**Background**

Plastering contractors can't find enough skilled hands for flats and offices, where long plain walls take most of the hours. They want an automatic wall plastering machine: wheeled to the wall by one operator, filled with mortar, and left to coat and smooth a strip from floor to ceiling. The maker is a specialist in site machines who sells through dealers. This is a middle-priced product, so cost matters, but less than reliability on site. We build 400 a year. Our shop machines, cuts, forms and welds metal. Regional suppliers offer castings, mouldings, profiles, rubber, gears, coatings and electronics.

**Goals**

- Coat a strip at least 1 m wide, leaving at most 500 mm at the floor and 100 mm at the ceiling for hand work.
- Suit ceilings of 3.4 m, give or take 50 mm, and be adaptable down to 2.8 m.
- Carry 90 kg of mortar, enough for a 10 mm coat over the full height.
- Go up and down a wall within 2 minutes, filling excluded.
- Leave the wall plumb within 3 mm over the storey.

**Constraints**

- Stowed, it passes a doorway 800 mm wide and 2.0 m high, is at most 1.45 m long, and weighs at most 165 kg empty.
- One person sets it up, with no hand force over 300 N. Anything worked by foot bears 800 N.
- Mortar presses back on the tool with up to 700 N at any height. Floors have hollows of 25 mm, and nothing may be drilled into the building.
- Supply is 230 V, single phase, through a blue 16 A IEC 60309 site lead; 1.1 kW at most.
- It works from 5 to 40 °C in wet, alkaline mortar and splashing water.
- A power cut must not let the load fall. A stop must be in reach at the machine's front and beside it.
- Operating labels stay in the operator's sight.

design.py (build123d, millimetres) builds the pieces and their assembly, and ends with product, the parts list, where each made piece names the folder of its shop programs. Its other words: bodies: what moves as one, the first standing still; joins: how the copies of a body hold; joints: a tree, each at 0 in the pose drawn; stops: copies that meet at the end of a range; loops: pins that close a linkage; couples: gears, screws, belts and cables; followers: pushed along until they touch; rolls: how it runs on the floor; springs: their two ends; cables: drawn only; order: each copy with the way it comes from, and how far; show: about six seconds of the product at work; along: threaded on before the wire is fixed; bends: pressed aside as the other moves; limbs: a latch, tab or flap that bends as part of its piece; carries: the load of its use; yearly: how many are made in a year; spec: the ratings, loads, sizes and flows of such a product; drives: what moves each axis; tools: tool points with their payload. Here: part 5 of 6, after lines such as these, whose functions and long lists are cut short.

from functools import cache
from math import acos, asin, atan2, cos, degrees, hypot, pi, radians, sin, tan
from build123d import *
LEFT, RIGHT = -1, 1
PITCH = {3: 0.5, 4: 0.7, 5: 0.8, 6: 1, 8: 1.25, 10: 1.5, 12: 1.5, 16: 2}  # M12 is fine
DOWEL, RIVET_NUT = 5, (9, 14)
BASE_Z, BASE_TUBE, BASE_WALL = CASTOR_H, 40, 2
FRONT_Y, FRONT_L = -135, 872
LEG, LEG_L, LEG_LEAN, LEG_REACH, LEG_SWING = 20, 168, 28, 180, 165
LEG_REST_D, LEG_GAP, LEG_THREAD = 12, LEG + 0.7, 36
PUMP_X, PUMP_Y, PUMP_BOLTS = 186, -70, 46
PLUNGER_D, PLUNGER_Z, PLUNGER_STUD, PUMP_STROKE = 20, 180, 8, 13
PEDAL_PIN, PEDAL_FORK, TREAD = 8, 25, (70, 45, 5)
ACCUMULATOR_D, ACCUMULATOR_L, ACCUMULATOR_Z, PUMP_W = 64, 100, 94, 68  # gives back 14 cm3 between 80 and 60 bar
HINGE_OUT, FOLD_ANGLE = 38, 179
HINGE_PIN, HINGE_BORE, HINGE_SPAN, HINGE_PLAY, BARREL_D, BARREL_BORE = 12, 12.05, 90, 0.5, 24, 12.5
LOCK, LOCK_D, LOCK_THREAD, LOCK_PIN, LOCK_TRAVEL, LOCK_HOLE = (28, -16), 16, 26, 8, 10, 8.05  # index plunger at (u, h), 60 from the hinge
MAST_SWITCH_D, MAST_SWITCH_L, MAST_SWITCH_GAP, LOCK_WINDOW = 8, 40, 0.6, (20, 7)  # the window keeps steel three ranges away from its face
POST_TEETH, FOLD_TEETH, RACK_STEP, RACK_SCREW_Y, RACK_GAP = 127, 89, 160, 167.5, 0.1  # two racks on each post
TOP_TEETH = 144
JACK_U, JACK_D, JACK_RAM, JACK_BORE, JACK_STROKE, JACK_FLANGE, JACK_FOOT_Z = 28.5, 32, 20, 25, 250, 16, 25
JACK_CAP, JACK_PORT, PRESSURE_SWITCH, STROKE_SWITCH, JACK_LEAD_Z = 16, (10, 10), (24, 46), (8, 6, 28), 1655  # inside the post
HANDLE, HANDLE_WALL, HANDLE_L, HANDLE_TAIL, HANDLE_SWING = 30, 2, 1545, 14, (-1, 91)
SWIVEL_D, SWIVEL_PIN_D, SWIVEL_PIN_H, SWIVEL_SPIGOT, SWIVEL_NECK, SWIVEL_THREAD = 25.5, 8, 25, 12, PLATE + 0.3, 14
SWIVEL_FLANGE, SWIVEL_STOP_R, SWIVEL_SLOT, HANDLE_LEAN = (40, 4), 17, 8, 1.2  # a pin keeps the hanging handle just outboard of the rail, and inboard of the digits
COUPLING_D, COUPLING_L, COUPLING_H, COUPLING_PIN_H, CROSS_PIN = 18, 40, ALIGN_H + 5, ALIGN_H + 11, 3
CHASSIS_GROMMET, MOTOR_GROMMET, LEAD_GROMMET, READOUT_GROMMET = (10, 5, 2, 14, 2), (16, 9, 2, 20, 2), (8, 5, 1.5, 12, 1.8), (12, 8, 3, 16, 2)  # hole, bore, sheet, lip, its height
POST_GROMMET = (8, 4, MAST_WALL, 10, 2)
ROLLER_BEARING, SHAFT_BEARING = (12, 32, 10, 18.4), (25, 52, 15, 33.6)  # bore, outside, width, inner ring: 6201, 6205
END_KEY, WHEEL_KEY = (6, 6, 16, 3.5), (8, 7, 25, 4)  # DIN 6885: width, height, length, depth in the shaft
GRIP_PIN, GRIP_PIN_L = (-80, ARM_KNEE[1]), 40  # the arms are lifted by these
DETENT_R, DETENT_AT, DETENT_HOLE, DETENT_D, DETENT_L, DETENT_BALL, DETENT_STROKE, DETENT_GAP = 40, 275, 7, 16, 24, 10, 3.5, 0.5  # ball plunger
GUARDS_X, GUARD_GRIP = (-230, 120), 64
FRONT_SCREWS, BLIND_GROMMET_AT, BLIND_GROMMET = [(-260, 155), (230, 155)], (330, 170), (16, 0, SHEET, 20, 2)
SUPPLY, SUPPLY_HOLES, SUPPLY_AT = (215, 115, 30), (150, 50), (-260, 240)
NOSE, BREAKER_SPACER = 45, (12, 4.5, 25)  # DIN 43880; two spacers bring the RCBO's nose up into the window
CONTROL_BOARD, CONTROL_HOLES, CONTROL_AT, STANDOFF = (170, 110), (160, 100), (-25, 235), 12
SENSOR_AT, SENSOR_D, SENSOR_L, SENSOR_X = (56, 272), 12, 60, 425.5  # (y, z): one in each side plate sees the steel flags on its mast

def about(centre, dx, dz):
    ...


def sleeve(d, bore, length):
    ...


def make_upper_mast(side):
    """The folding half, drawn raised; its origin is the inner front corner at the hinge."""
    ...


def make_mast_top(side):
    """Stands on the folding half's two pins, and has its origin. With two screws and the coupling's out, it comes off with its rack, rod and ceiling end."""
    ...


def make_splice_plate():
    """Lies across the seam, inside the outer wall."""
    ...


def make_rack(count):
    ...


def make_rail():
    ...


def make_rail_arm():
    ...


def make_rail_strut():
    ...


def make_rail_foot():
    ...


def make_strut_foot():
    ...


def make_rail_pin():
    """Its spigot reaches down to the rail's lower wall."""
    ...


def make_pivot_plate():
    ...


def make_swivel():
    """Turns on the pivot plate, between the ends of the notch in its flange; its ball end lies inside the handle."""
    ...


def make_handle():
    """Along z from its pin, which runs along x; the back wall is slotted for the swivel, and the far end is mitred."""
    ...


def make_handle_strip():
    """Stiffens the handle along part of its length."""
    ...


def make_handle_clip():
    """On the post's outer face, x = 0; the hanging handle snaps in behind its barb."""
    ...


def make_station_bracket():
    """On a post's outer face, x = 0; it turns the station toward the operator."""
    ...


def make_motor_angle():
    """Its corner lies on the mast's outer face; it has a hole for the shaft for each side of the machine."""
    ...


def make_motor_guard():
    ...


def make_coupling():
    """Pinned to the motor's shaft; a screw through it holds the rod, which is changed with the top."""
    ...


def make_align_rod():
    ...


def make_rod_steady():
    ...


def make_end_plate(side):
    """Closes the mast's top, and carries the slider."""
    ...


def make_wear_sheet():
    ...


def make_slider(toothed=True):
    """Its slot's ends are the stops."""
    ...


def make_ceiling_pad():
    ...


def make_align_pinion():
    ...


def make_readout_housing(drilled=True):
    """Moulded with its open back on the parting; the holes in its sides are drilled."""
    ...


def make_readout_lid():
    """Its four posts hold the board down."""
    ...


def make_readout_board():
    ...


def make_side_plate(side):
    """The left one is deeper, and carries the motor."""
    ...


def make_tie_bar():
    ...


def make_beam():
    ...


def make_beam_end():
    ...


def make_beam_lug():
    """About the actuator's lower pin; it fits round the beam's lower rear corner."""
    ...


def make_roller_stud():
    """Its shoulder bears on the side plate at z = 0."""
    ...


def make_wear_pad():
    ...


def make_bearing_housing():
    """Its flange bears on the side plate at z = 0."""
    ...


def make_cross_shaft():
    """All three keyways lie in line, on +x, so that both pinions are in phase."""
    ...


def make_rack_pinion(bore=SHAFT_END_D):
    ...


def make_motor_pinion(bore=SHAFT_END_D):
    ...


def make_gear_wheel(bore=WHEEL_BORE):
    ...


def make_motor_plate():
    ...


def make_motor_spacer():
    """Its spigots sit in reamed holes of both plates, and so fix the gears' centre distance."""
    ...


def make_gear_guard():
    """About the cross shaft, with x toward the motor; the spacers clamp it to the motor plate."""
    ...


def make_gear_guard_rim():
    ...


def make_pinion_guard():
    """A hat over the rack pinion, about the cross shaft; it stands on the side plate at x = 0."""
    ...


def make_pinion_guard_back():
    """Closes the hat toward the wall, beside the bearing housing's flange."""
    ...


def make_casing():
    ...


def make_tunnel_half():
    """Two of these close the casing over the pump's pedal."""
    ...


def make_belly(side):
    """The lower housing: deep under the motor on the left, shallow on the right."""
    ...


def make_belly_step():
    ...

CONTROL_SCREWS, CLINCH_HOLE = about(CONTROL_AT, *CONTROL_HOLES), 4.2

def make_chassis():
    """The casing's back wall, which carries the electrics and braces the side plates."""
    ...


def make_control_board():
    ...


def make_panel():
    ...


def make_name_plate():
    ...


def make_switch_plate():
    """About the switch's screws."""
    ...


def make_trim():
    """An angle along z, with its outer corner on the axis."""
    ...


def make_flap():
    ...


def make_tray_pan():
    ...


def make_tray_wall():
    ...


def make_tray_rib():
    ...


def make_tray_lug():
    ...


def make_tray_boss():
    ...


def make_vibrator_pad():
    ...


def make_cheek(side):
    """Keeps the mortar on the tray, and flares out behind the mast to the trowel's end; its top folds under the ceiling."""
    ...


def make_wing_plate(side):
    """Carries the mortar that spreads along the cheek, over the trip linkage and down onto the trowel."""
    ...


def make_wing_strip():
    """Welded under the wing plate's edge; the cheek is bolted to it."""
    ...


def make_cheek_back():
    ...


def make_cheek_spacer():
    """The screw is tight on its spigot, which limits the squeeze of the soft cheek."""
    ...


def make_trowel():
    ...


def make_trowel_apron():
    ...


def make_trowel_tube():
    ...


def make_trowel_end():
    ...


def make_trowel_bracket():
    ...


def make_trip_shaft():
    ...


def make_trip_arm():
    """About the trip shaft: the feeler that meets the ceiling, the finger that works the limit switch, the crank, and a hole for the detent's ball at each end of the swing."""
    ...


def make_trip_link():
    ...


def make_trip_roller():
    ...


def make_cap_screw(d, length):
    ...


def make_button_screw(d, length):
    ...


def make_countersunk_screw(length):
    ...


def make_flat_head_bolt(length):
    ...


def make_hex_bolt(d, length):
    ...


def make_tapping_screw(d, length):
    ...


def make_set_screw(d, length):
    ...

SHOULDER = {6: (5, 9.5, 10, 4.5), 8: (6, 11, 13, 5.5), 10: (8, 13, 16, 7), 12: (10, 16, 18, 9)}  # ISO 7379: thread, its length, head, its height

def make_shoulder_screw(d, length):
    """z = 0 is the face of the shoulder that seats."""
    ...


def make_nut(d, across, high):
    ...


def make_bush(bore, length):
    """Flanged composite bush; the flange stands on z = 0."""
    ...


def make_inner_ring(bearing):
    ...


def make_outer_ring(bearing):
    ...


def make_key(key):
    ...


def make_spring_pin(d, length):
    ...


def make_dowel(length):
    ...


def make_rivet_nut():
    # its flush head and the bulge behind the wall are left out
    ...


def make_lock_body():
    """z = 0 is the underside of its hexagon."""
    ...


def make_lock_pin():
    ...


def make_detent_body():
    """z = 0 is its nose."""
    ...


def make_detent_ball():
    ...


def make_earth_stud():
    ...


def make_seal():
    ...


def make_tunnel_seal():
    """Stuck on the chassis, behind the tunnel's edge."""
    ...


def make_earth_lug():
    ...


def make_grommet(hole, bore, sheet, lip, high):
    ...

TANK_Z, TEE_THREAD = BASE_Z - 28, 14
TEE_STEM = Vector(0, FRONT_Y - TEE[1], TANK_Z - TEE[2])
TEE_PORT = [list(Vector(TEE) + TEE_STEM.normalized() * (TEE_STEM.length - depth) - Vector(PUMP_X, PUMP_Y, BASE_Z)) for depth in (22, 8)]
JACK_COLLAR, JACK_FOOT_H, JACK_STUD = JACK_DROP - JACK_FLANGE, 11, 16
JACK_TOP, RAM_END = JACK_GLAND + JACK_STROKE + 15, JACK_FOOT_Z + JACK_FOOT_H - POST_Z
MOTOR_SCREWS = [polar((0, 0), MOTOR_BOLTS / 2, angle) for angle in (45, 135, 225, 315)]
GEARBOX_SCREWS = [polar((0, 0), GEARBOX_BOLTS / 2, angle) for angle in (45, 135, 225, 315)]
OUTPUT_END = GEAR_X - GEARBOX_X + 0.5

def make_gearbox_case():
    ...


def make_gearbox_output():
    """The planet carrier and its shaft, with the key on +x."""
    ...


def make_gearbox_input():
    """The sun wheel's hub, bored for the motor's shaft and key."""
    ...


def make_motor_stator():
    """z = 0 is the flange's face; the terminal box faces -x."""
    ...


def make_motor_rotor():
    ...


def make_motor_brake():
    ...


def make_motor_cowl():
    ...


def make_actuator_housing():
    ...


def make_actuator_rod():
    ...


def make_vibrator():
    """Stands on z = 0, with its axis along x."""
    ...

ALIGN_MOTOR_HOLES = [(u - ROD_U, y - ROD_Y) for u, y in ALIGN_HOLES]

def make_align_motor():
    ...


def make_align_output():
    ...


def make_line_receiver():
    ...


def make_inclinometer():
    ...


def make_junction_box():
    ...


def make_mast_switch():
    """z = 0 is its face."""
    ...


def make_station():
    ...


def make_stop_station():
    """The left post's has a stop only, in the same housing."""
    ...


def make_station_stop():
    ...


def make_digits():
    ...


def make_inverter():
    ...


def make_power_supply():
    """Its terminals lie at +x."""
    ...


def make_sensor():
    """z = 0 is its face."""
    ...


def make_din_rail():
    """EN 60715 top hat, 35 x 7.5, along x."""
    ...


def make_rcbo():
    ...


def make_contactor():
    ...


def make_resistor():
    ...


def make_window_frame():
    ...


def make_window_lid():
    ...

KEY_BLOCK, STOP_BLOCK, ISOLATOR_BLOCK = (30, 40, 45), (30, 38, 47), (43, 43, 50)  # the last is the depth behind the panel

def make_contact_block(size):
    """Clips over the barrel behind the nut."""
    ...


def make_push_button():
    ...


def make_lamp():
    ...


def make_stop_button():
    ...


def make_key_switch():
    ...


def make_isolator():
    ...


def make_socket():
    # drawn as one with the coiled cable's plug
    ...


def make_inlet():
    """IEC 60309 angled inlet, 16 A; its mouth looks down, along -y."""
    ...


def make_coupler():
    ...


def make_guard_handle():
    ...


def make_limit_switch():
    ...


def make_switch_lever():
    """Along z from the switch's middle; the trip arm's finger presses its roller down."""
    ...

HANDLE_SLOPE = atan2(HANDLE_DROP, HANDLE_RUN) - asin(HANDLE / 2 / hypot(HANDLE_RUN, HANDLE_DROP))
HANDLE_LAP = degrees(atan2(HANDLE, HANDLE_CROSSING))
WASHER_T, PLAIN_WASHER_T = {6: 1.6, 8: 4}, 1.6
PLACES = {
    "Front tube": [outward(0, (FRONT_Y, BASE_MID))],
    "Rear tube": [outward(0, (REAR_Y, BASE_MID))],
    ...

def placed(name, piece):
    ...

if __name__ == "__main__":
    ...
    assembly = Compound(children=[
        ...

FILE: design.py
        *placed("Lock body", make_lock_body()),  # Lock body
        *placed("Lock pin", make_lock_pin()),  # Lock pin
        *placed("Lock nut", make_nut(LOCK_D, 24, 8)),  # Lock nut
        *placed("Line receiver", make_line_receiver()),  # Line receiver
        *placed("Inclinometer", make_inclinometer()),  # Inclinometer
        *placed("Mast switch", make_mast_switch()),  # Mast switch
        *placed("Mast switch nut", make_nut(MAST_SWITCH_D, 13, 4)),  # Mast switch nut
        *placed("Junction box", make_junction_box()),  # Junction box
        *placed("Control station", make_station()),  # Control station
        *placed("Station stop", make_station_stop()),  # Station stop
        *placed("Stop station", make_stop_station()),  # Stop station
        *placed("Stop station button", make_station_stop()),  # Stop station button
        *placed("Station screw", make_tapping_screw(4.2, 9.5)),  # Station screw
        *placed("Station bracket", make_station_bracket()),  # Station bracket
        *placed("Bracket screw", make_tapping_screw(4.2, 9.5)),  # Bracket screw
        *placed("Handle clip", make_handle_clip()),  # Handle clip
        *placed("Clip screw", make_tapping_screw(4.2, 9.5)),  # Clip screw
        *placed("Readout housing", make_readout_housing()),  # Readout housing
        *placed("Readout grommet", make_grommet(*READOUT_GROMMET)),  # Readout grommet
        *placed("Readout board", make_readout_board()),  # Readout board
        *placed("Readout digits", make_digits()),  # Readout digits
        *placed("Readout lid", make_readout_lid()),  # Readout lid
        *placed("Readout screw", make_tapping_screw(2.9, 32)),  # Readout screw
        *placed("Unit screw", make_tapping_screw(4.2, 9.5)),  # Unit screw
        *placed("Rail", make_rail()),  # Rail
        *placed("Rail arm", make_rail_arm()),  # Rail arm
        *placed("Rail strut", make_rail_strut()),  # Rail strut
        *placed("Rail foot", make_rail_foot()),  # Rail foot
        *placed("Strut foot", make_strut_foot()),  # Strut foot
        *placed("Rail rivet nut", make_rivet_nut()),  # Rail rivet nut
        *placed("Rail screw", make_cap_screw(6, 20)),  # Rail screw
        *placed("Rail pin", make_rail_pin()),  # Rail pin
        *placed("Rail pin screw", make_cap_screw(8, 16)),  # Rail pin screw
        *placed("Rail top screw", make_tapping_screw(4.2, 9.5)),  # Rail top screw
        *placed("Left upper mast", make_upper_mast(LEFT)),  # Left upper mast
        *placed("Right upper mast", make_upper_mast(RIGHT)),  # Right upper mast
        *placed("Upper rack", make_rack(FOLD_TEETH)),  # Upper rack
        *placed("Upper rack screw", make_cap_screw(6, 20)),  # Upper rack screw
        *placed("Upper rack dowel", make_dowel(20)),  # Upper rack dowel
        *placed("Fold screw", make_button_screw(4, 6)),  # Fold screw
        *placed("Left mast top", make_mast_top(LEFT)),  # Left mast top
        *placed("Right mast top", make_mast_top(RIGHT)),  # Right mast top
        *placed("Top rack", make_rack(TOP_TEETH)),  # Top rack
        *placed("Top rack screw", make_cap_screw(6, 20)),  # Top rack screw
        *placed("Top rack dowel", make_dowel(20)),  # Top rack dowel
        *placed("Splice plate", make_splice_plate()),  # Splice plate
        *placed("Splice screw", make_cap_screw(8, 16)),  # Splice screw
        *placed("Pivot plate", make_pivot_plate()),  # Pivot plate
        *placed("Pivot rivet nut", make_rivet_nut()),  # Pivot rivet nut
        *placed("Swivel stop", make_dowel(10)),  # Swivel stop
        *placed("Pivot plate screw", make_button_screw(6, 20)),  # Pivot plate screw
        *placed("Swivel", make_swivel()),  # Swivel
        *placed("Swivel washer", sleeve(18, 6.4, WASHER_T[6])),  # Swivel washer
        *placed("Swivel screw", make_cap_screw(6, 12)),  # Swivel screw
        *placed("Handle pin", make_spring_pin(SWIVEL_PIN_D, HANDLE)),  # Handle pin
        *placed("Handle", make_handle()),  # Handle
        *placed("Handle strip", make_handle_strip()),  # Handle strip
        *placed("Handle screw", make_tapping_screw(4.2, 9.5)),  # Handle screw
        *placed("Motor angle", make_motor_angle()),  # Motor angle
        *placed("Motor angle screw", make_tapping_screw(4.2, 13)),  # Motor angle screw
        *placed("Align motor", make_align_motor()),  # Align motor
        *placed("Align motor shaft", make_align_output()),  # Align motor shaft
        *placed("Align motor screw", make_cap_screw(4, 8)),  # Align motor screw
        *placed("Coupling", make_coupling()),  # Coupling
        *placed("Coupling pin", make_spring_pin(CROSS_PIN, 16)),  # Coupling pin
        *placed("Align rod", make_align_rod()),  # Align rod
        *placed("Spring pin", make_spring_pin(CROSS_PIN, 16)),  # Spring pin
        *placed("Coupling screw", make_cap_screw(4, 20)),  # Coupling screw
        *placed("Motor guard", make_motor_guard()),  # Motor guard
        *placed("Guard screw", make_tapping_screw(4.2, 9.5)),  # Guard screw
        *placed("Rod steady", make_rod_steady()),  # Rod steady
        *placed("Steady screw", make_tapping_screw(4.2, 9.5)),  # Steady screw
        *placed("Left end plate", make_end_plate(LEFT)),  # Left end plate
        *placed("Right end plate", make_end_plate(RIGHT)),  # Right end plate
        *placed("End plate screw", make_countersunk_screw(20)),  # End plate screw
        *placed("Pinion bush", make_bush(16, 12)),  # Pinion bush
        *placed("Align pinion", make_align_pinion()),  # Align pinion
        *placed("Wear sheet", make_wear_sheet()),  # Wear sheet
        *placed("Slider", make_slider()),  # Slider
        *placed("Ceiling pad", make_ceiling_pad()),  # Ceiling pad
        *placed("Slider screw", make_shoulder_screw(8, 10)),  # Slider screw
        *placed("Left side plate", make_side_plate(LEFT)),  # Left side plate
        *placed("Right side plate", make_side_plate(RIGHT)),  # Right side plate
        *placed("Tie bar", make_tie_bar()),  # Tie bar
        *placed("Tie screw", make_cap_screw(8, 25)),  # Tie screw
        *placed("Beam", make_beam()),  # Beam
        *placed("Beam end", make_beam_end()),  # Beam end
        *placed("Beam lug", make_beam_lug()),  # Beam lug
        *placed("Beam screw", make_cap_screw(6, 16)),  # Beam screw
        *placed("Roller stud", make_roller_stud()),  # Roller stud
        *placed("Stud washer", sleeve(21, 8.4, WASHER_T[8])),  # Stud washer
        *placed("Stud screw", make_cap_screw(8, 20)),  # Stud screw
        *placed("Roller inner ring", make_inner_ring(ROLLER_BEARING)),  # Roller inner ring
        *placed("Guide roller", make_outer_ring(ROLLER_BEARING)),  # Guide roller
        *placed("Wear pad", make_wear_pad()),  # Wear pad
        *placed("Wear pad screw", make_cap_screw(6, 20)),  # Wear pad screw
        *placed("Bearing housing", make_bearing_housing()),  # Bearing housing
        *placed("Housing screw", make_cap_screw(6, 16)),  # Housing screw
        *placed("Shaft bearing outer ring", make_outer_ring(SHAFT_BEARING)),  # Shaft bearing outer ring
        *placed("Shaft bearing inner ring", make_inner_ring(SHAFT_BEARING)),  # Shaft bearing inner ring
        *placed("Cross shaft", make_cross_shaft()),  # Cross shaft
        *placed("Pinion key", make_key(END_KEY)),  # Pinion key
        *placed("Wheel key", make_key(WHEEL_KEY)),  # Wheel key
        *placed("Rack pinion", make_rack_pinion()),  # Rack pinion
        *placed("Pinion washer", sleeve(30, 6.4, WASHER_T[6])),  # Pinion washer
        *placed("Pinion screw", make_cap_screw(6, 16)),  # Pinion screw
        *placed("Pinion guard", make_pinion_guard()),  # Pinion guard
        *placed("Pinion guard back", make_pinion_guard_back()),  # Pinion guard back
        *placed("Pinion guard screw", make_button_screw(5, 8)),  # Pinion guard screw
        *placed("Gear wheel", make_gear_wheel()),  # Gear wheel
        *placed("Wheel set screw", make_set_screw(6, 10)),  # Wheel set screw
        *placed("Motor pinion", make_motor_pinion()),  # Motor pinion
        *placed("Motor plate", make_motor_plate()),  # Motor plate
        *placed("Motor spacer", make_motor_spacer()),  # Motor spacer
        *placed("Gear guard", make_gear_guard()),  # Gear guard
        *placed("Gear guard rim", make_gear_guard_rim()),  # Gear guard rim
        *placed("Motor plate screw", make_hex_bolt(8, 70)),  # Motor plate screw
        *placed("Motor plate washer", sleeve(16, 8.4, PLAIN_WASHER_T)),  # Motor plate washer
        *placed("Motor plate nut", make_nut(8, 13, 9.2)),  # Motor plate nut
        *placed("Gearbox case", make_gearbox_case()),  # Gearbox case
        *placed("Gearbox output", make_gearbox_output()),  # Gearbox output
        *placed("Gearbox input", make_gearbox_input()),  # Gearbox input
        *placed("Gearbox screw", make_cap_screw(6, 20)),  # Gearbox screw
        *placed("Motor stator", make_motor_stator()),  # Motor stator
        *placed("Motor rotor", make_motor_rotor()),  # Motor rotor
        *placed("Motor brake", make_motor_brake()),  # Motor brake
        *placed("Motor cowl", make_motor_cowl()),  # Motor cowl
        *placed("Motor screw", make_cap_screw(6, 20)),  # Motor screw
        *placed("Actuator housing", make_actuator_housing()),  # Actuator housing
        *placed("Actuator rod", make_actuator_rod()),  # Actuator rod
        *placed("Actuator pin", make_shoulder_screw(6, 30)),  # Actuator pin
        *placed("Actuator nut", make_nut(5, 8, 6.2)),  # Actuator nut
        *placed("Tray pan", make_tray_pan()),  # Tray pan
        *placed("Tray wall", make_tray_wall()),  # Tray wall
        *placed("Tray rib", make_tray_rib()),  # Tray rib
        *placed("Tray lug", make_tray_lug()),  # Tray lug
        *placed("Tray boss", make_tray_boss()),  # Tray boss
        *placed("Tray bush", make_bush(10, 9)),  # Tray bush
        *placed("Tray screw", make_shoulder_screw(10, 10)),  # Tray screw
        *placed("Vibrator pad", make_vibrator_pad()),  # Vibrator pad
        *placed("Vibrator", make_vibrator()),  # Vibrator
        *placed("Vibrator screw", make_cap_screw(6, 12)),  # Vibrator screw
        *placed("Left cheek", make_cheek(LEFT)),  # Left cheek
        *placed("Right cheek", make_cheek(RIGHT)),  # Right cheek
        *placed("Cheek back", make_cheek_back()),  # Cheek back
        *placed("Cheek spacer", make_cheek_spacer()),  # Cheek spacer
        *placed("Cheek washer", sleeve(18, 6.4, WASHER_T[6])),  # Cheek washer
        *placed("Cheek screw", make_flat_head_bolt(55)),  # Cheek screw
        *placed("Left wing plate", make_wing_plate(LEFT)),  # Left wing plate
        *placed("Right wing plate", make_wing_plate(RIGHT)),  # Right wing plate
        *placed("Wing strip", make_wing_strip()),  # Wing strip
        *placed("Wing screw", make_button_screw(4, 10)),  # Wing screw
        *placed("Wing bolt", make_button_screw(6, 20)),  # Wing bolt
        *placed("Wing nut", make_nut(6, 10, 7)),  # Wing nut
        *placed("Trowel", make_trowel()),  # Trowel
        *placed("Trowel apron", make_trowel_apron()),  # Trowel apron
        *placed("Trowel tube", make_trowel_tube()),  # Trowel tube
        *placed("Trowel end", make_trowel_end()),  # Trowel end
        *placed("Trowel bracket", make_trowel_bracket()),  # Trowel bracket
        *placed("Trowel bush", make_bush(10, 9)),  # Trowel bush
        *placed("Trowel screw", make_shoulder_screw(10, 10)),  # Trowel screw
        *placed("Trowel nut", make_nut(8, 13, 4)),  # Trowel nut
        *placed("Trip shaft", make_trip_shaft()),  # Trip shaft
        *placed("Trip bush", make_bush(16, 12)),  # Trip bush
        *placed("Trip shim", sleeve(22, 16.1, 2)),  # Trip shim
        *placed("Detent body", make_detent_body()),  # Detent body
        *placed("Detent ball", make_detent_ball()),  # Detent ball
        *placed("Trip arm", make_trip_arm()),  # Trip arm
        *placed("Grip pin", make_dowel(GRIP_PIN_L)),  # Grip pin
        *placed("Trip washer", sleeve(18, 6.4, WASHER_T[6])),  # Trip washer
        *placed("Trip screw", make_cap_screw(6, 12)),  # Trip screw
        *placed("Stop screw", make_cap_screw(8, 8)),  # Stop screw
        *placed("Trip roller", make_trip_roller()),  # Trip roller
        *placed("Trip roller screw", make_shoulder_screw(8, 16)),  # Trip roller screw
        *placed("Arm nut", make_nut(6, 10, 3)),  # Arm nut
        *placed("Trip link", make_trip_link()),  # Trip link
        *placed("Link bush", make_bush(8, 9.5)),  # Link bush
        *placed("Link screw", make_shoulder_screw(8, 12)),  # Link screw
        *placed("Chassis", make_chassis()),  # Chassis
        *placed("Chassis screw", make_button_screw(5, 10)),  # Chassis screw
        *placed("Grommet", make_grommet(*CHASSIS_GROMMET)),  # Grommet
        *placed("Motor grommet", make_grommet(*MOTOR_GROMMET)),  # Motor grommet
        *placed("Tunnel seal", make_tunnel_seal()),  # Tunnel seal
        *placed("Braking resistor", make_resistor()),  # Braking resistor
        *placed("Resistor screw", make_tapping_screw(4.2, 9.5)),  # Resistor screw
        *placed("Earth lug", make_earth_lug()),  # Earth lug
        *placed("Earth screw", make_button_screw(5, 10)),  # Earth screw
        *placed("Earth stud", make_earth_stud()),  # Earth stud
        *placed("Earth nut", make_nut(5, 8, 6.2)),  # Earth nut
        *placed("Floor sensor", make_sensor()),  # Floor sensor
        *placed("Top sensor", make_sensor()),  # Top sensor
        *placed("Sensor nut", make_nut(SENSOR_D, 18, 6)),  # Sensor nut
        *placed("Inverter", make_inverter()),  # Inverter
        *placed("Power supply", make_power_supply()),  # Power supply
        *placed("Supply screw", make_button_screw(4, 6)),  # Supply screw
        *placed("DIN rail", make_din_rail()),  # DIN rail
        *placed("RCBO", make_rcbo()),  # RCBO
        *placed("Contactor", make_contactor()),  # Contactor
        *placed("Switchgear screw", make_tapping_screw(4.2, 9.5)),  # Switchgear screw
        *placed("Breaker spacer", sleeve(*BREAKER_SPACER)),  # Breaker spacer
        *placed("Breaker screw", make_tapping_screw(4.2, 38)),  # Breaker screw
        *placed("Standoff", sleeve(CLINCH_HOLE, 3, STANDOFF)),  # Standoff
        *placed("Control board", make_control_board()),  # Control board
        *placed("Board screw", make_button_screw(3, 6)),  # Board screw
        *placed("Casing", make_casing()),  # Casing
        *placed("Casing seal", make_seal()),  # Casing seal
        *placed("Tunnel half", make_tunnel_half()),  # Tunnel half
        *placed("Casing screw", make_button_screw(4, 10)),  # Casing screw
        *placed("Trim", make_trim()),  # Trim
        *placed("Trim screw", make_button_screw(4, 12)),  # Trim screw
        *placed("Deep housing", make_belly(LEFT)),  # Deep housing
        *placed("Shallow housing", make_belly(RIGHT)),  # Shallow housing
        *placed("Housing step", make_belly_step()),  # Housing step
        *placed("Lower housing screw", make_button_screw(4, 10)),  # Lower housing screw
        *placed("Panel", make_panel()),  # Panel
        *placed("Name plate", make_name_plate()),  # Name plate
        *placed("Blind grommet", make_grommet(*BLIND_GROMMET)),  # Blind grommet
        *placed("Front screw", make_tapping_screw(2.9, 6.5)),  # Front screw
        *placed("Window frame", make_window_frame()),  # Window frame
        *placed("Window lid", make_window_lid()),  # Window lid
        *placed("Window screw", make_tapping_screw(4.2, 9.5)),  # Window screw
        *placed("Push button", make_push_button()),  # Push button
        *placed("Green lamp", make_lamp()),  # Green lamp
        *placed("Isolator", make_isolator()),  # Isolator
        *placed("Isolator contacts", make_contact_block(ISOLATOR_BLOCK)),  # Isolator contacts
        *placed("Violet lamp", make_lamp()),  # Violet lamp
        *placed("Key switch", make_key_switch()),  # Key switch
        *placed("Key contacts", make_contact_block(KEY_BLOCK)),  # Key contacts
        *placed("Stop button", make_stop_button()),  # Stop button
        *placed("Stop contacts", make_contact_block(STOP_BLOCK)),  # Stop contacts
        *placed("Mast socket", make_socket()),  # Mast socket
        *placed("Button nut", make_nut(22, 25, 3)),  # Button nut
        *placed("Panel nut", sleeve(29, 22, 6)),  # Panel nut
        *placed("Inlet", make_inlet()),  # Inlet
        *placed("Coupler", make_coupler()),  # Coupler
        *placed("Inlet screw", make_tapping_screw(4.2, 13)),  # Inlet screw
        *placed("Guard handle", make_guard_handle()),  # Guard handle
        *placed("Guard handle screw", make_button_screw(4, 10)),  # Guard handle screw
        *placed("Switch plate", make_switch_plate()),  # Switch plate
        *placed("Switch plate screw", make_tapping_screw(4.2, 9.5)),  # Switch plate screw
        *placed("Limit switch", make_limit_switch()),  # Limit switch
        *placed("Switch lever", make_switch_lever()),  # Switch lever
        *placed("Lead grommet", make_grommet(*LEAD_GROMMET)),  # Lead grommet
        *placed("Switch screw", make_tapping_screw(4.2, 32)),  # Switch screw
        *placed("Flap", make_flap()),  # Flap
        *placed("Flap screw", make_tapping_screw(4.2, 9.5)),  # Flap screw
    ])


# The product

STEEL, STEEL_SHEET, C45, STAINLESS = "mild steel S235", "steel DC01", "steel C45", "stainless steel 304"
ALU, ALU_SHEET, PROFILE, ACETAL = "aluminium 6061-T6", "aluminium 5052-H32", "aluminium 6063-T6", "acetal (POM)"
BLACK, DARK, RED, ZINC, WHITE = "black paint", "dark grey paint", "#c4232b paint", "zinc steel", "white plastic"
BRIGHT, ANODISED, SATIN = "aluminium", "aluminium", "stainless steel"
CASTOR = "swivel castor, top plate 100 x 85, 100 x 32 polyurethane, 150 kg"
PUMP = "hydraulic foot pump, plunger 20, 4 cm3 a stroke, 0.35 l tank, relief valve at 80 bar, two outlets, with screw-down release valve and lever fork"
JACK = "single-acting hydraulic cylinder 25/20 x 250, stainless barrel, magnetic piston, spring return, flange, stop collar and gauge port, 100 bar"
INDEX_PLUNGER = "index plunger M16x1.5, pin 8, travel 10, with rest position"
BALL_PLUNGER = "ball plunger M16 x 24, slot, steel, 50 to 110 N"
ALIGN_MOTOR = "worm gear motor 24 V 5 rpm, 10 N m, 58 x 40, cross-drilled shaft 8 mm, 1 A, with Hall encoder"
GEARBOX = "planetary gearbox 30:1, size 90, 110 N m, for IEC 80 B14"
LIFT_MOTOR = "IEC induction motor 80 B14, 0.75 kW, 1400 rpm, 230/400 V, with spring-applied brake 8 N m 24 V and hand release"
ACTUATOR = "electric linear actuator 24 V, 2000 N, 9 mm/s, stroke 180, 2.8 A, with potentiometer"
LARGE_WASHER = "large washer ISO7093 M6, 18 x 1.6"
LIMIT_SWITCH = "limit switch with spring-return roller lever 50, snap action, 1 NC, opens at 20 degrees, 70 degrees of travel, 24 V 5 A, IP65"
CEE = "IEC 60309 angled inlet with its coupler and cable gland, 230 V 16 A, IP44"
CONTROL_STATION = "control station with emergency stop, 1 NC, twist release, and two push buttons, 24 V 3 A, IP65"
STOP_STATION = "control station with emergency stop only, 1 NC, twist release, 24 V 3 A, IP65"
BREAKER_WINDOW = "hinged breaker window for two modules, with gasket and snap lid, IP65"
SENSOR = "inductive proximity sensor M12 x 1, 60 long, range 8 mm, NPN, 24 V 10 mA, IP67"


def made(folder, material, finish, **more):
    return {"folder": folder, "material": material, "finish": finish, **more}


def bought(name, material, finish, grams, threads=()):
    return {"bought": name, "material": material, "finish": finish, "grams": grams, **({"threads": threads} if threads else {})}


def female(d, start, depth, pitch=None):
    return {"male": False, "d": d, "pitch": pitch or PITCH[d], "from": list(start), "to": [*start[:2], start[2] + depth]}

def male(*thread):
    return {**female(*thread), "male": True}


def shoulder_screw(d, length):
    thread, reach = SHOULDER[d][:2]
    grams = round(make_shoulder_screw(d, length).volume * 0.00785, 1)
    return bought(f"shoulder screw {d} x {length}, M{thread}, ISO 7379, 12.9", "alloy steel 12.9", "blackened steel", grams, [male(thread, (0, 0, 0), -reach)])


def bush(bore, length, flange):
    grams = round(make_bush(bore, length).volume * 0.0075, 1)
    return bought(f"flanged composite bush {bore} x {bore + 2} x {length}, flange {flange}", "mild steel strip with sintered bronze and PTFE lining", "tin-plated steel", grams)


def spring_pin(d, length, grams):
    return bought(f"slotted spring pin ISO 8752 {d} x {length}, stainless", "stainless spring steel 301", SATIN, grams)


def rivet_nut():
    return bought("blind rivet nut M6, 9 x 14, knurled, flush head, grip 3 to 5", "zinc steel", ZINC, 3.5, [female(6, (0, 0, 0), -RIVET_NUT[1])])


def grommet(hole, bore, sheet, *lip):
    grams = round(make_grommet(hole, bore, sheet, *lip).volume * 0.0012, 1)
    return {**bought(f"rubber grommet for a {hole} mm hole, {hole} x {bore}, {sheet} mm panel", "rubber", "black rubber", grams), "flexible": True}


def panel_thread(pitch):
    return [male(22, (0, 0, 0), -13, pitch)]


SENSOR_THREAD = [male(SENSOR_D, (0, 0, 0), -50, 1)]
PUMP_THREADS = [
    *(female(8, (x, FRONT_Y - PUMP_Y, 0), -18) for x, _ in about((0, 0), PUMP_BOLTS, 0)),
    {"male": False, "d": TEE_THREAD, "pitch": 1.5, "from": TEE_PORT[0], "to": TEE_PORT[1]},
    {"male": False, "d": TEE_THREAD, "pitch": 1.5, "from": [PUMP_W / 2, 0, ACCUMULATOR_Z - BASE_Z], "to": [PUMP_W / 2 - 14, 0, ACCUMULATOR_Z - BASE_Z]},
]

PIECES = {
    "Front tube": made("front_tube", STEEL, BLACK),
    "Pump sleeve": made("pump_sleeve", STEEL, BLACK),
    "Rear tube": made("rear_tube", STEEL, BLACK),
    "Side tube": made("side_tube", STEEL, BLACK),
    "Castor pad": made("castor_pad", STEEL, BLACK),
    "Mast plate": made("mast_plate", STEEL, BLACK),
    "Post shoe": made("post_shoe", STEEL, BLACK),
    "Post tail": made("post_tail", "structural steel S355", BLACK),
    "Guide strip": made("guide_strip", ACETAL, WHITE),
    "Guide pin": spring_pin(CROSS_PIN, 14, 0.5),
    "Outrigger plate": made("outrigger_plate", STEEL, BLACK),
    "Outrigger clamp": made("outrigger_clamp", STEEL, ZINC),
    "Outrigger rest": made("outrigger_rest", C45, ZINC),
    "Wave washer": bought("wave washer 13 x 24, spring steel 0.3, three waves, 1.5 high when free, 130 N", "spring steel", "steel", 0.8),
    "Outrigger screw": {"bought": "ISO4762 M8x35"},
    "Outrigger leg": made("outrigger_leg", ALU, BRIGHT, threads=[female(10, (0, 0, LEG_L), -LEG_THREAD)]),
    "Outrigger foot": {"bought": "ISO4017 M10x40"},
    "Outrigger nut": {"bought": "ISO4035 M10"},
    "Castor plate": bought(CASTOR, "zinc steel", ZINC, 295),
    "Castor fork": bought(CASTOR, "zinc steel", ZINC, 304),
    "Castor wheel": bought(CASTOR, "rubber", "#c8554b plastic", 198),
    "Castor bolt": {"bought": "ISO4017 M8x18"},
    "Castor nut": {"bought": "ISO7040 M8"},
    "Pump body": bought(PUMP, "steel", "dark grey paint", 3000, PUMP_THREADS),
    "Pump plunger": bought(PUMP, "steel", "chrome", 183, [male(8, (0, 0, PLUNGER_Z - BASE_Z), PLUNGER_STUD)]),
    "Plunger cap": made("plunger_cap", C45, ZINC),
    "Pedal": made("pedal", "structural steel S355", ZINC),
    "Pedal tread": made("pedal_tread", STEEL, ZINC),
    "Pedal screw": shoulder_screw(PEDAL_PIN, PEDAL_FORK),
    "Pedal nut": {"bought": "ISO7040 M6"},
    "Pump spring": made("pump_spring", "spring steel", "steel"),
    "Hose tee": bought("hydraulic branch tee M14 x 1.5, with two hose ends and spring guards, 210 bar", "steel", ZINC, 420, [male(TEE_THREAD, (0, 0, TEE_STEM.length - 10), -14, 1.5)]),
    "Accumulator": bought("hydraulic diaphragm accumulator 0.075 l, charged to 47 bar, M14 x 1.5, 250 bar", "steel", BLACK, 700, [male(TEE_THREAD, (0, 0, 0), -12, 1.5)]),
    "Pump bolt": {"bought": "ISO4017 M8x55"},
    "Left post": made("left_post", PROFILE, ANODISED),
    "Right post": made("right_post", PROFILE, ANODISED),
    "Post rack": made("post_rack", C45, ZINC),
    "Post rack screw": {"bought": "ISO4762 M6x20"},
    "Post rack dowel": {"bought": "ISO2338 5x20"},
    "Mast pin": made("mast_pin", "stainless steel 303", SATIN),
    "Stop block": made("stop_block", ALU, BRIGHT),
    "Post block screw": {"bought": "ISO7380 M6x16"},
    "Upper block screw": {"bought": "ISO7380 M6x16"},
    "Buffer": {"bought": "FOOT 12x6"},
    "Flag": made("flag", STEEL_SHEET, ZINC),
    "Flag screw": {"bought": "ISO7380 M4x6"},
    "Post screw": {"bought": "ISO7380 M4x6"},
    "Post strip": made("post_strip", ALU_SHEET, BRIGHT),
    "Label strip": made("label_strip", ALU_SHEET, BRIGHT),
    "Post plate": made("post_plate", ALU_SHEET, BRIGHT),
    "Strip rivet nut": rivet_nut(),
    "Strip bolt": {"bought": "ISO4017 M6x16"},
    "Jack barrel": bought(JACK, "steel", "dark grey paint", 1320, [female(JACK_PORT[0], (0, 0, JACK_TOP + JACK_CAP), -JACK_PORT[1] - 2, 1)]),
    "Jack ram": bought(JACK, "steel", "chrome", 880, [female(12, (0, 0, RAM_END), JACK_STUD + 2)]),
    "Jack foot": bought("disc foot 60 with stud M12 x 1.5 x 16, 10 kN", "zinc steel", ZINC, 180, [male(12, (0, 0, 0), JACK_STUD)]),
    "Jack screw": {"bought": "ISO4762 M6x30"},
    "Pressure switch": bought("hydraulic pressure switch M10 x 1, 1 NO, closes over 60 bar, 24 V 2 A, IP67", "zinc steel", ZINC, 85, [male(JACK_PORT[0], (0, 0, 0), -JACK_PORT[1], 1)]),
    "Stroke switch": bought("cylinder reed switch with band clip for a 32 mm barrel, 1 NC, 24 V 0.1 A, IP67", "PA6", "black plastic", 12),
    "Post grommet": grommet(*POST_GROMMET),
    "Hinge leaf": made("hinge_leaf", STEEL, DARK),
    "Hinge nut plate": made("hinge_nut_plate", STEEL, ZINC),
    "Keeper screw": {"bought": "ISO7380 M5x10"},
    "Post leaf screw": {"bought": "ISO4762 M8x18"},
    "Fold leaf screw": {"bought": "ISO4762 M8x18"},
    "Post lug": made("post_lug", STEEL, DARK),
    "Fold lug": made("fold_lug", STEEL, DARK),
    "Hinge barrel": made("hinge_barrel", STEEL, DARK),
    "Hinge pin": shoulder_screw(HINGE_PIN, HINGE_SPAN),
    "Hinge nut": {"bought": "ISO7040 M10"},
    "Lock ear": made("lock_ear", STEEL, DARK),
    "Lock tongue": made("lock_tongue", STEEL, DARK),
    "Lock body": bought(INDEX_PLUNGER, "zinc steel", ZINC, 42, [male(LOCK_D, (0, 0, -1), 1 - LOCK_THREAD, 1.5)]),
    "Lock pin": bought(INDEX_PLUNGER, "hardened steel pin, blackened, with a PA6 knob", "black plastic", 32),
    "Lock nut": {"bought": "ISO4035 M16x1.5"},
    "Line receiver": bought("laser line receiver 24 V 1 W, IP65", "ABS", "#b5531f plastic", 130),
    "Inclinometer": bought("inclinometer 24 V 0.5 W, 0.01 degree, IP67", "aluminium", WHITE, 140),
    "Mast switch": bought("inductive proximity sensor M8 x 1, 40 long, flush, range 1.5 mm, NPN, normally open, 24 V 10 mA, IP67", "stainless steel", SATIN, 12, [male(MAST_SWITCH_D, (0, 0, 0), -30, 1)]),
    "Mast switch nut": {"bought": "ISO4035 M8x1"},
    "Junction box": bought("junction box with five terminals, 24 V, IP65", "ABS", WHITE, 70),
    "Control station": bought(CONTROL_STATION, "PC", "dark grey plastic", 170),
    "Station stop": bought(CONTROL_STATION, "PA6", "#c81e1e plastic", 20),
    "Stop station": bought(STOP_STATION, "PC", "dark grey plastic", 160),
    "Stop station button": bought(STOP_STATION, "PA6", "#c81e1e plastic", 20),
    "Station screw": {"bought": "TAPPING 4.2x9.5"},
    "Station bracket": made("station_bracket", ALU_SHEET, BLACK),
    "Bracket screw": {"bought": "TAPPING 4.2x9.5"},
    "Handle clip": made("handle_clip", STAINLESS, SATIN, flexible=True),
    "Clip screw": {"bought": "TAPPING 4.2x9.5"},
    "Readout housing": made("readout_housing", "ABS V0", "black plastic"),
    "Readout grommet": grommet(*READOUT_GROMMET),
    "Readout board": made("readout_board", "FR4", "green"),
    "Readout digits": bought("three-digit LED display 0.56 inch, red, 5 V 20 mA", "PC", "#ff2a1a plastic", 6),
    "Readout lid": made("readout_lid", "ABS V0", "black plastic"),
    "Readout screw": {"bought": "TAPPING 2.9x32"},
    "Unit screw": {"bought": "TAPPING 4.2x9.5"},
    "Rail": made("rail", STAINLESS, SATIN),
    "Rail arm": made("rail_arm", STAINLESS, SATIN),
    "Rail strut": made("rail_strut", STAINLESS, SATIN),
    "Rail foot": made("rail_foot", STAINLESS, SATIN),
    "Strut foot": made("strut_foot", STAINLESS, SATIN),
    "Rail rivet nut": rivet_nut(),
    "Rail screw": {"bought": "ISO4762 M6x20"},
    "Rail pin": made("rail_pin", ALU, BRIGHT),
    "Rail pin screw": {"bought": "ISO4762 M8x16"},
    "Rail top screw": {"bought": "TAPPING 4.2x9.5"},
    "Left upper mast": made("left_upper_mast", PROFILE, ANODISED),
    "Right upper mast": made("right_upper_mast", PROFILE, ANODISED),
    "Upper rack": made("upper_rack", C45, ZINC),
    "Upper rack screw": {"bought": "ISO4762 M6x20"},
    "Upper rack dowel": {"bought": "ISO2338 5x20"},
    "Fold screw": {"bought": "ISO7380 M4x6"},
    "Left mast top": made("left_mast_top", PROFILE, ANODISED),
    "Right mast top": made("right_mast_top", PROFILE, ANODISED),
    "Top rack": made("top_rack", C45, ZINC),
    "Top rack screw": {"bought": "ISO4762 M6x20"},
    "Top rack dowel": {"bought": "ISO2338 5x20"},
    "Splice plate": made("splice_plate", ALU, BRIGHT),
    "Splice screw": {"bought": "ISO4762 M8x16"},
    "Pivot plate": made("pivot_plate", STEEL, ZINC),
    "Pivot rivet nut": rivet_nut(),
    "Swivel stop": {"bought": "ISO2338 5x10"},
    "Pivot plate screw": {"bought": "ISO7380 M6x20"},
    "Swivel": made("swivel", "stainless steel 303", SATIN),
    "Swivel washer": bought(LARGE_WASHER, "zinc steel", ZINC, 3),
    "Swivel screw": {"bought": "ISO4762 M6x12"},
    "Handle pin": spring_pin(SWIVEL_PIN_D, HANDLE, 7),
    "Handle": made("handle", PROFILE, ANODISED),
    "Handle strip": made("handle_strip", PROFILE, ANODISED),
    "Handle screw": {"bought": "TAPPING 4.2x9.5"},
    "Motor angle": made("motor_angle", PROFILE, BRIGHT),
    "Motor angle screw": {"bought": "TAPPING 4.2x13"},
    "Align motor": bought(ALIGN_MOTOR, "zinc and steel", "steel", 390, [female(4, (*point, 0), -6) for point in ALIGN_MOTOR_HOLES]),
    "Align motor shaft": bought(ALIGN_MOTOR, "steel", "steel", 19),
    "Align motor screw": {"bought": "ISO4762 M4x8"},
    "Coupling": made("coupling", "stainless steel 303", SATIN),
    "Coupling pin": spring_pin(CROSS_PIN, 16, 0.6),
    "Align rod": made("align_rod", STAINLESS, SATIN),
    "Spring pin": spring_pin(CROSS_PIN, 16, 0.6),
    "Coupling screw": {"bought": "ISO4762 M4x20"},
    "Motor guard": made("motor_guard", ALU_SHEET, "white paint"),
    "Guard screw": {"bought": "TAPPING 4.2x9.5"},
    "Rod steady": made("rod_steady", PROFILE, ANODISED),
    "Steady screw": {"bought": "TAPPING 4.2x9.5"},
    "Left end plate": made("left_end_plate", ALU, BRIGHT),
    "Right end plate": made("right_end_plate", ALU, BRIGHT),
    "End plate screw": {"bought": "ISO10642 M6x20"},
    "Pinion bush": bush(16, 12, 24),
    "Align pinion": made("align_pinion", C45, ZINC),
    "Wear sheet": made("wear_sheet", "PTFE", WHITE),
    "Slider": made("slider", C45, ZINC),
    "Ceiling pad": made("ceiling_pad", "rubber NR", "black rubber"),
    "Slider screw": shoulder_screw(8, 10),
    "Left side plate": made("left_side_plate", ALU, BRIGHT),
    "Right side plate": made("right_side_plate", ALU, BRIGHT),
    "Tie bar": made("tie_bar", ALU, BRIGHT),
    "Tie screw": {"bought": "ISO4762 M8x25"},
    "Beam": made("beam", "structural steel S355", BLACK),
    "Beam end": made("beam_end", STEEL, BLACK),
    "Beam lug": made("beam_lug", STEEL, BLACK),
    "Beam screw": {"bought": "ISO4762 M6x16"},
    "Roller stud": made("roller_stud", C45, ZINC),
    "Stud washer": bought("heavy washer DIN 7349 M8, 21 x 4", "zinc steel", ZINC, 9),
    "Stud screw": {"bought": "ISO4762 M8x20"},
    "Roller inner ring": {"bought": "BEARING 6201"},
    "Guide roller": {"bought": "BEARING 6201"},
    "Wear pad": made("wear_pad", ACETAL, "black plastic"),
    "Wear pad screw": {"bought": "ISO4762 M6x20"},
    "Bearing housing": made("bearing_housing", ALU, BRIGHT),
    "Housing screw": {"bought": "ISO4762 M6x16"},
    "Shaft bearing outer ring": {"bought": "BEARING 6205"},
    "Shaft bearing inner ring": {"bought": "BEARING 6205"},
    "Cross shaft": made("cross_shaft", C45, "blackened steel"),
    "Pinion key": bought("parallel key DIN6885 A 6 x 6 x 16, steel C45", C45, "steel", 4),
    "Wheel key": bought("parallel key DIN6885 A 8 x 7 x 25, steel C45", C45, "steel", 10),
    "Rack pinion": made("rack_pinion", C45, "blackened steel"),
    "Pinion washer": bought("penny washer M6, 30 x 1.6", "zinc steel", ZINC, 8),
    "Pinion screw": {"bought": "ISO4762 M6x16"},
    "Pinion guard": made("pinion_guard", STEEL_SHEET, RED),
    "Pinion guard back": made("pinion_guard_back", STEEL_SHEET, RED),
    "Pinion guard screw": {"bought": "ISO7380 M5x8"},
    "Gear wheel": made("gear_wheel", C45, "blackened steel"),
    "Wheel set screw": {"bought": "ISO4026 M6x10"},
    "Motor pinion": made("motor_pinion", C45, "blackened steel"),
    "Motor plate": made("motor_plate", ALU, BRIGHT),
    "Motor spacer": made("motor_spacer", ALU, BRIGHT),
    "Gear guard": made("gear_guard", STEEL_SHEET, ZINC),
    "Gear guard rim": made("gear_guard_rim", STEEL_SHEET, ZINC),
    "Motor plate screw": {"bought": "ISO4017 M8x70"},
    "Motor plate washer": {"bought": "ISO7089 M8"},
    "Motor plate nut": {"bought": "ISO7040 M8"},
    "Gearbox case": bought(GEARBOX, "aluminium and steel", "black paint", 2100, [female(6, (*point, 0), 14) for point in GEARBOX_SCREWS]),
    "Gearbox output": bought(GEARBOX, "steel", "steel", 1000, [female(6, (0, 0, OUTPUT_END), 16)]),
    "Gearbox input": bought(GEARBOX, "steel", "steel", 400),
    "Gearbox screw": {"bought": "ISO4762 M6x20"},
    "Motor stator": bought(LIFT_MOTOR, "aluminium", "grey paint", 6600, [female(6, (*point, 0), 12) for point in MOTOR_SCREWS]),
    "Motor rotor": bought(LIFT_MOTOR, "steel", "steel", 2600),
    "Motor brake": bought(LIFT_MOTOR, "steel", ZINC, 1400),
    "Motor cowl": bought(LIFT_MOTOR, "mild steel", "black paint", 350),
    "Motor screw": {"bought": "ISO4762 M6x20"},
    "Actuator housing": bought(ACTUATOR, "aluminium and zinc", BRIGHT, 820),
    "Actuator rod": bought(ACTUATOR, "stainless steel", "chrome", 380),
    "Actuator pin": shoulder_screw(6, 30),
    "Actuator nut": {"bought": "ISO7040 M5"},
    "Tray pan": made("tray_pan", STAINLESS, SATIN),
    "Tray wall": made("tray_wall", STAINLESS, SATIN),
    "Tray rib": made("tray_rib", STAINLESS, SATIN),
    "Tray lug": made("tray_lug", STAINLESS, SATIN),
    "Tray boss": made("tray_boss", STAINLESS, SATIN),
    "Tray bush": bush(10, 9, 18),
    "Tray screw": shoulder_screw(10, 10),
    "Vibrator pad": made("vibrator_pad", STAINLESS, SATIN),
    "Vibrator": bought("vibration motor 24 V 30 W, 3000 rpm, IP65", "aluminium and steel", "light grey paint", 450),
    "Vibrator screw": {"bought": "ISO4762 M6x12"},
    "Left cheek": made("left_cheek", "rubber EPDM", WHITE),
    "Right cheek": made("right_cheek", "rubber EPDM", WHITE),
    "Cheek back": made("cheek_back", STAINLESS, SATIN),
    "Cheek spacer": made("cheek_spacer", ALU, BRIGHT),
    "Cheek washer": bought(LARGE_WASHER, "zinc steel", ZINC, 3),
    "Cheek screw": bought("connector bolt M6 x 55, flat head 17 x 1.5, hexagon socket, stainless", STAINLESS, SATIN, 13, [male(6, (0, 0, -15), -40)]),
    "Left wing plate": made("left_wing_plate", STAINLESS, SATIN),
    "Right wing plate": made("right_wing_plate", STAINLESS, SATIN),
    "Wing strip": made("wing_strip", STAINLESS, SATIN),
    "Wing screw": {"bought": "ISO7380 M4x10"},
    "Wing bolt": {"bought": "ISO7380 M6x20"},
    "Wing nut": {"bought": "ISO7040 M6"},
    "Trowel": made("trowel", STAINLESS, SATIN),
    "Trowel apron": made("trowel_apron", STAINLESS, SATIN),
    "Trowel tube": made("trowel_tube", STAINLESS, SATIN),
    "Trowel end": made("trowel_end", STAINLESS, SATIN),
    "Trowel bracket": made("trowel_bracket", STAINLESS, SATIN),
    "Trowel bush": bush(10, 9, 18),
    "Trowel screw": shoulder_screw(10, 10),
    "Trowel nut": {"bought": "ISO4035 M8"},
    "Trip shaft": made("trip_shaft", "stainless steel 303", SATIN),
    "Trip bush": bush(16, 12, 24),
    "Trip shim": bought("shim washer DIN 988, 16 x 22 x 2", "stainless steel", SATIN, 3),
    "Detent body": bought(BALL_PLUNGER, "mild steel", "blackened steel", 29, [male(DETENT_D, (0, 0, 0), -DETENT_L)]),
    "Detent ball": bought(BALL_PLUNGER, "hardened steel", "steel", 4),
    "Trip arm": made("trip_arm", STEEL, ZINC),
    "Grip pin": {"bought": "ISO2338 5x40"},
    "Trip washer": bought(LARGE_WASHER, "zinc steel", ZINC, 3),
    "Trip screw": {"bought": "ISO4762 M6x12"},
    "Stop screw": {"bought": "ISO4762 M8x8"},
    "Trip roller": made("trip_roller", ACETAL, WHITE),
    "Trip roller screw": shoulder_screw(8, 16),
    "Arm nut": {"bought": "ISO4035 M6"},
    "Trip link": made("trip_link", STEEL, ZINC),
    "Link bush": bush(8, 9.5, 15),
    "Link screw": shoulder_screw(8, 12),
    "Chassis": made("chassis", ALU_SHEET, BRIGHT),
    "Chassis screw": {"bought": "ISO7380 M5x10"},
    "Grommet": grommet(*CHASSIS_GROMMET),
    "Motor grommet": grommet(*MOTOR_GROMMET),
    "Tunnel seal": bought("self-adhesive EPDM foam seal strip 8 x 2", "foam", "black rubber", 1),
    "Braking resistor": bought("braking resistor 200 ohm 60 W, aluminium case, IP65", "aluminium", BRIGHT, 110),
    "Resistor screw": {"bought": "TAPPING 4.2x9.5"},
    "Earth lug": bought("crimped earth ring terminal M5 for 2.5 mm2", "copper", "tin-plated copper", 1),
    "Earth screw": {"bought": "ISO7380 M5x10"},
    "Earth stud": {"bought": "STUD M5x12"},
    "Earth nut": {"bought": "ISO7040 M5"},
    "Floor sensor": bought(SENSOR, "nickel-plated brass", "nickel", 28, SENSOR_THREAD),
    "Top sensor": bought(SENSOR, "nickel-plated brass", "nickel", 28, SENSOR_THREAD),
    "Sensor nut": {"bought": "ISO4035 M12x1"},
    "Inverter": bought("frequency inverter 0.75 kW, 230 V one phase in, 4.2 A three phases out, vector control with torque limit, braking chopper and brake relay 24 V 3 A", "ABS V0 and aluminium", "dark grey plastic", 800),
    "Power supply": bought("enclosed power supply 24 V 200 W, 8.8 A, 215 x 115 x 30", "aluminium", BRIGHT, 660, [female(4, (*point, 0), 4) for point in about((0, 0), *SUPPLY_HOLES)]),
    "Supply screw": {"bought": "ISO7380 M4x6"},
    "DIN rail": bought("DIN rail EN 60715 35 x 7.5, 70 long", "zinc steel", ZINC, 24),
    "RCBO": bought("RCBO with fuse rating C10, 30 mA, two poles, 230 V, clip for DIN rail", "PA6 V0", WHITE, 190),
    "Contactor": bought("contactor 12 A, three poles with safe separation, coil 24 V 3 W, clip for DIN rail", "PA6 V0", "grey plastic", 220),
    "Switchgear screw": {"bought": "TAPPING 4.2x9.5"},
    "Breaker spacer": bought("round aluminium spacer 12 x 4.5 x 25", "aluminium", BRIGHT, 7),
    "Breaker screw": {"bought": "TAPPING 4.2x38"},
    "Standoff": {"bought": "STANDOFF M3x12"},
    "Control board": made("control_board", "FR4", "green"),
    "Board screw": {"bought": "ISO7045 M3x6"},
    "Casing": made("casing", STEEL_SHEET, RED),
    "Casing seal": bought("self-adhesive EPDM foam seal strip 10 x 3", "foam", "black rubber", 4),
    "Tunnel half": made("tunnel_half", STEEL_SHEET, RED),
    "Casing screw": {"bought": "ISO7380 M4x10"},
    "Trim": made("trim", PROFILE, ANODISED),
    "Trim screw": {"bought": "ISO7380 M4x12"},
    "Deep housing": made("deep_housing", STEEL_SHEET, RED),
    "Shallow housing": made("shallow_housing", STEEL_SHEET, RED),
    "Housing step": made("housing_step", STEEL_SHEET, RED),
    "Lower housing screw": {"bought": "ISO7380 M4x10"},
    "Panel": made("panel", ALU_SHEET, BRIGHT),
    "Name plate": made("name_plate", ALU_SHEET, BRIGHT),
    "Blind grommet": {**bought("rubber blind grommet for a 16 mm hole, 1.5 mm panel", "rubber", "black rubber", 1.8), "flexible": True},
    "Front screw": {"bought": "TAPPING 2.9x6.5"},
    "Window frame": bought(BREAKER_WINDOW, "PC", "light grey plastic", 16),
    "Window lid": bought(BREAKER_WINDOW, "PC", "clear", 8),
    "Window screw": {"bought": "TAPPING 4.2x9.5"},
    "Push button": bought("sealed stainless push button for a 22 mm hole, spring return, 1 NO, 5 A", STAINLESS, SATIN, 34, panel_thread(1)),
    "Green lamp": bought("signal lamp 22 mm, LED, 24 V AC/DC, green, screw terminals", "PC", "#27e06a plastic", 17, panel_thread(1.5)),
    "Isolator": bought("rotary mains switch for a 22 mm hole, two poles, 230 V 20 A", "PA6 V0", "black plastic", 25, panel_thread(1.5)),
    "Isolator contacts": bought("contact block of the mains switch with its clip, two poles, 230 V 20 A", "PA6 V0", "black plastic", 60),
    "Violet lamp": bought("signal lamp 22 mm, LED, 24 V AC/DC, violet, screw terminals", "PC", "#8a5cff plastic", 17, panel_thread(1.5)),
    "Key switch": bought("panel key switch 22 mm, 2 positions, maintained", "zinc", "chrome", 36, panel_thread(1.5)),
    "Key contacts": bought("contact block with its clip, 1 NO, 24 V 3 A", "PA6", "grey plastic", 20),
    "Stop button": bought("emergency stop button 22 mm, 40 mm head, twist release", "PA6", "#c81e1e plastic", 28, panel_thread(1.5)),
    "Stop contacts": bought("contact block with its clip, 2 NC, 24 V 10 A", "PA6", "grey plastic", 28),
    "Mast socket": bought("circular socket with keyed plug, 22 mm, 8 poles, 5 A, IP67", "zinc", "steel", 45, panel_thread(1)),
    "Button nut": bought("panel nut M22 x 1", "nickel-plated brass", "nickel", 5, [female(22, (0, 0, 0), 3, 1)]),
    "Panel nut": bought("panel ring nut M22 x 1.5", "PA6", "grey plastic", 3, [female(22, (0, 0, 0), 6, 1.5)]),
    "Inlet": bought(CEE, "PA6 V0", WHITE, 140),
    "Coupler": bought(CEE, "PA6 V0", "#4f7fc4 plastic", 150),
    "Inlet screw": {"bought": "TAPPING 4.2x13"},
    "Guard handle": bought("bow handle 8 mm, 64 centres, tapped M4", "steel", "chrome", 45, [female(4, (*point, 0), 10) for point in about((0, 0), 0, GUARD_GRIP)]),
    "Guard handle screw": {"bought": "ISO7380 M4x10"},
    "Switch plate": made("switch_plate", ALU_SHEET, BRIGHT),
    "Switch plate screw": {"bought": "TAPPING 4.2x9.5"},
    "Limit switch": bought(LIMIT_SWITCH, "zinc", "#5a6f9e paint", 125),
    "Switch lever": bought(LIMIT_SWITCH, "stainless steel", SATIN, 30),
    "Lead grommet": grommet(*LEAD_GROMMET),
    "Switch screw": {"bought": "TAPPING 4.2x32"},
    "Flap": made("flap", "PET", "#b9b9aa plastic", flexible=True),
    "Flap screw": {"bought": "TAPPING 4.2x9.5"},
}

SIDES = {LEFT: "left", RIGHT: "right"}
X, Y, Z = Vector(1, 0, 0), Vector(0, 1, 0), Vector(0, 0, 1)


def copies(*names, side=0):
    """The copies of these pieces, or one side's; "Pin-2" names itself, and "* post" is that side's post."""
    found = []
    for name in names:
        if name.startswith("*"):
            found += [f"{SIDES[s].capitalize()}{name[1:]}-1" for s in SIDES if side in (0, s)]
        elif name in PLACES:
            count = len(PLACES[name])
            first, last = {0: (0, count), LEFT: (0, count // 2), RIGHT: (count // 2, count)}[side]
            found += [f"{name}-{k + 1}" for k in range(first, last)]
        else:
            found.append(name)
    return found


def one(name, side, k=0):
    return copies(name, side=side)[k]


def frame_of(copy):
    name, _, number = copy.rpartition("-")
    return Plane(PLACES[name][int(number) - 1])


def hinge(name, on, moves, copy, **more):
    """About the z of a copy's place, unless an axis is given."""
    return {"name": name, "type": "hinge", "on": on, "moves": moves, "at": frame_of(copy).origin, "axis": frame_of(copy).z_dir, **more}


def slide(name, on, moves, copy, axis, ends, **more):
    return {"name": name, "type": "slide", "on": on, "moves": moves, "at": frame_of(copy).origin, "axis": axis, "range": ends, **more}


def pairs(how, side, first, *others):
    """Joins one copy to each copy of the others."""
    return [[first, copy, how] for copy in copies(*others, side=side)]


def each(how, first, second):
    """Joins the copies of two pieces one to one."""
    return [[a, b, how] for a, b in zip(copies(first), copies(second))]


def outriggers(move, value):
    return {f"{s} outrigger.{move}": value for s in SIDES.values()}


LAP = {LEFT: 0, RIGHT: HANDLE_LAP}
OFF_ARMS = {"left swivel": -3, "right swivel": -3}
SWUNG_OUT = {f"{s} handle": 90 - LAP[side] for side, s in SIDES.items()}
RAISED = {"left fold": FOLD_ANGLE, "right fold": FOLD_ANGLE}
UNLOCKED = {"left lock": LOCK_TRAVEL, "right lock": LOCK_TRAVEL}
HANGING = 90 - degrees(HANDLE_SLOPE) - FOLD_ANGLE + HANDLE_LEAN  # a raised half's handle hangs on its stop, outside the rail's arm
ON_FLOOR = {"left jack": JACK_FOOT_Z, "right jack": JACK_FOOT_Z}

BODIES = {
    "frame": ["Front tube-1"],
    "pedal": copies("Pedal", "Pedal tread"),
    "plunger": copies("Pump plunger", "Plunger cap"),
    "masts": copies(
        "* post", "Post rack", "Post rack screw", "Post rack dowel", "Post block screw", "Post screw", "Post strip", "Label strip", "Post plate", "Strip rivet nut", "Strip bolt",
        "Jack barrel", "Jack screw", "Pressure switch", "Stroke switch", "Post grommet", *(pin for side in SIDES for pin in copies("Mast pin", side=side)[:2]),
        *(one(name, side) for side in SIDES for name in ("Stop block", "Buffer", "Hinge leaf", "Hinge nut plate", "Keeper screw")), *copies("Flag", "Flag screw", side=LEFT),
        "Post leaf screw", "Post lug", "Hinge pin", "Hinge nut", "Lock ear", "Mast switch", "Mast switch nut", "Line receiver", "Inclinometer", "Junction box", "Unit screw",
        "Control station", "Station stop", "Stop station", "Stop station button", "Station screw", "Station bracket", "Bracket screw", "Handle clip", "Clip screw", "Readout housing", "Readout grommet", "Readout board", "Readout digits", "Readout lid", "Readout screw",
        "Rail", "Rail arm", "Rail strut", "Rail foot", "Strut foot", "Rail rivet nut", "Rail screw", "Rail pin", "Rail pin screw", "Rail top screw"),
    "window lid": copies("Window lid"),
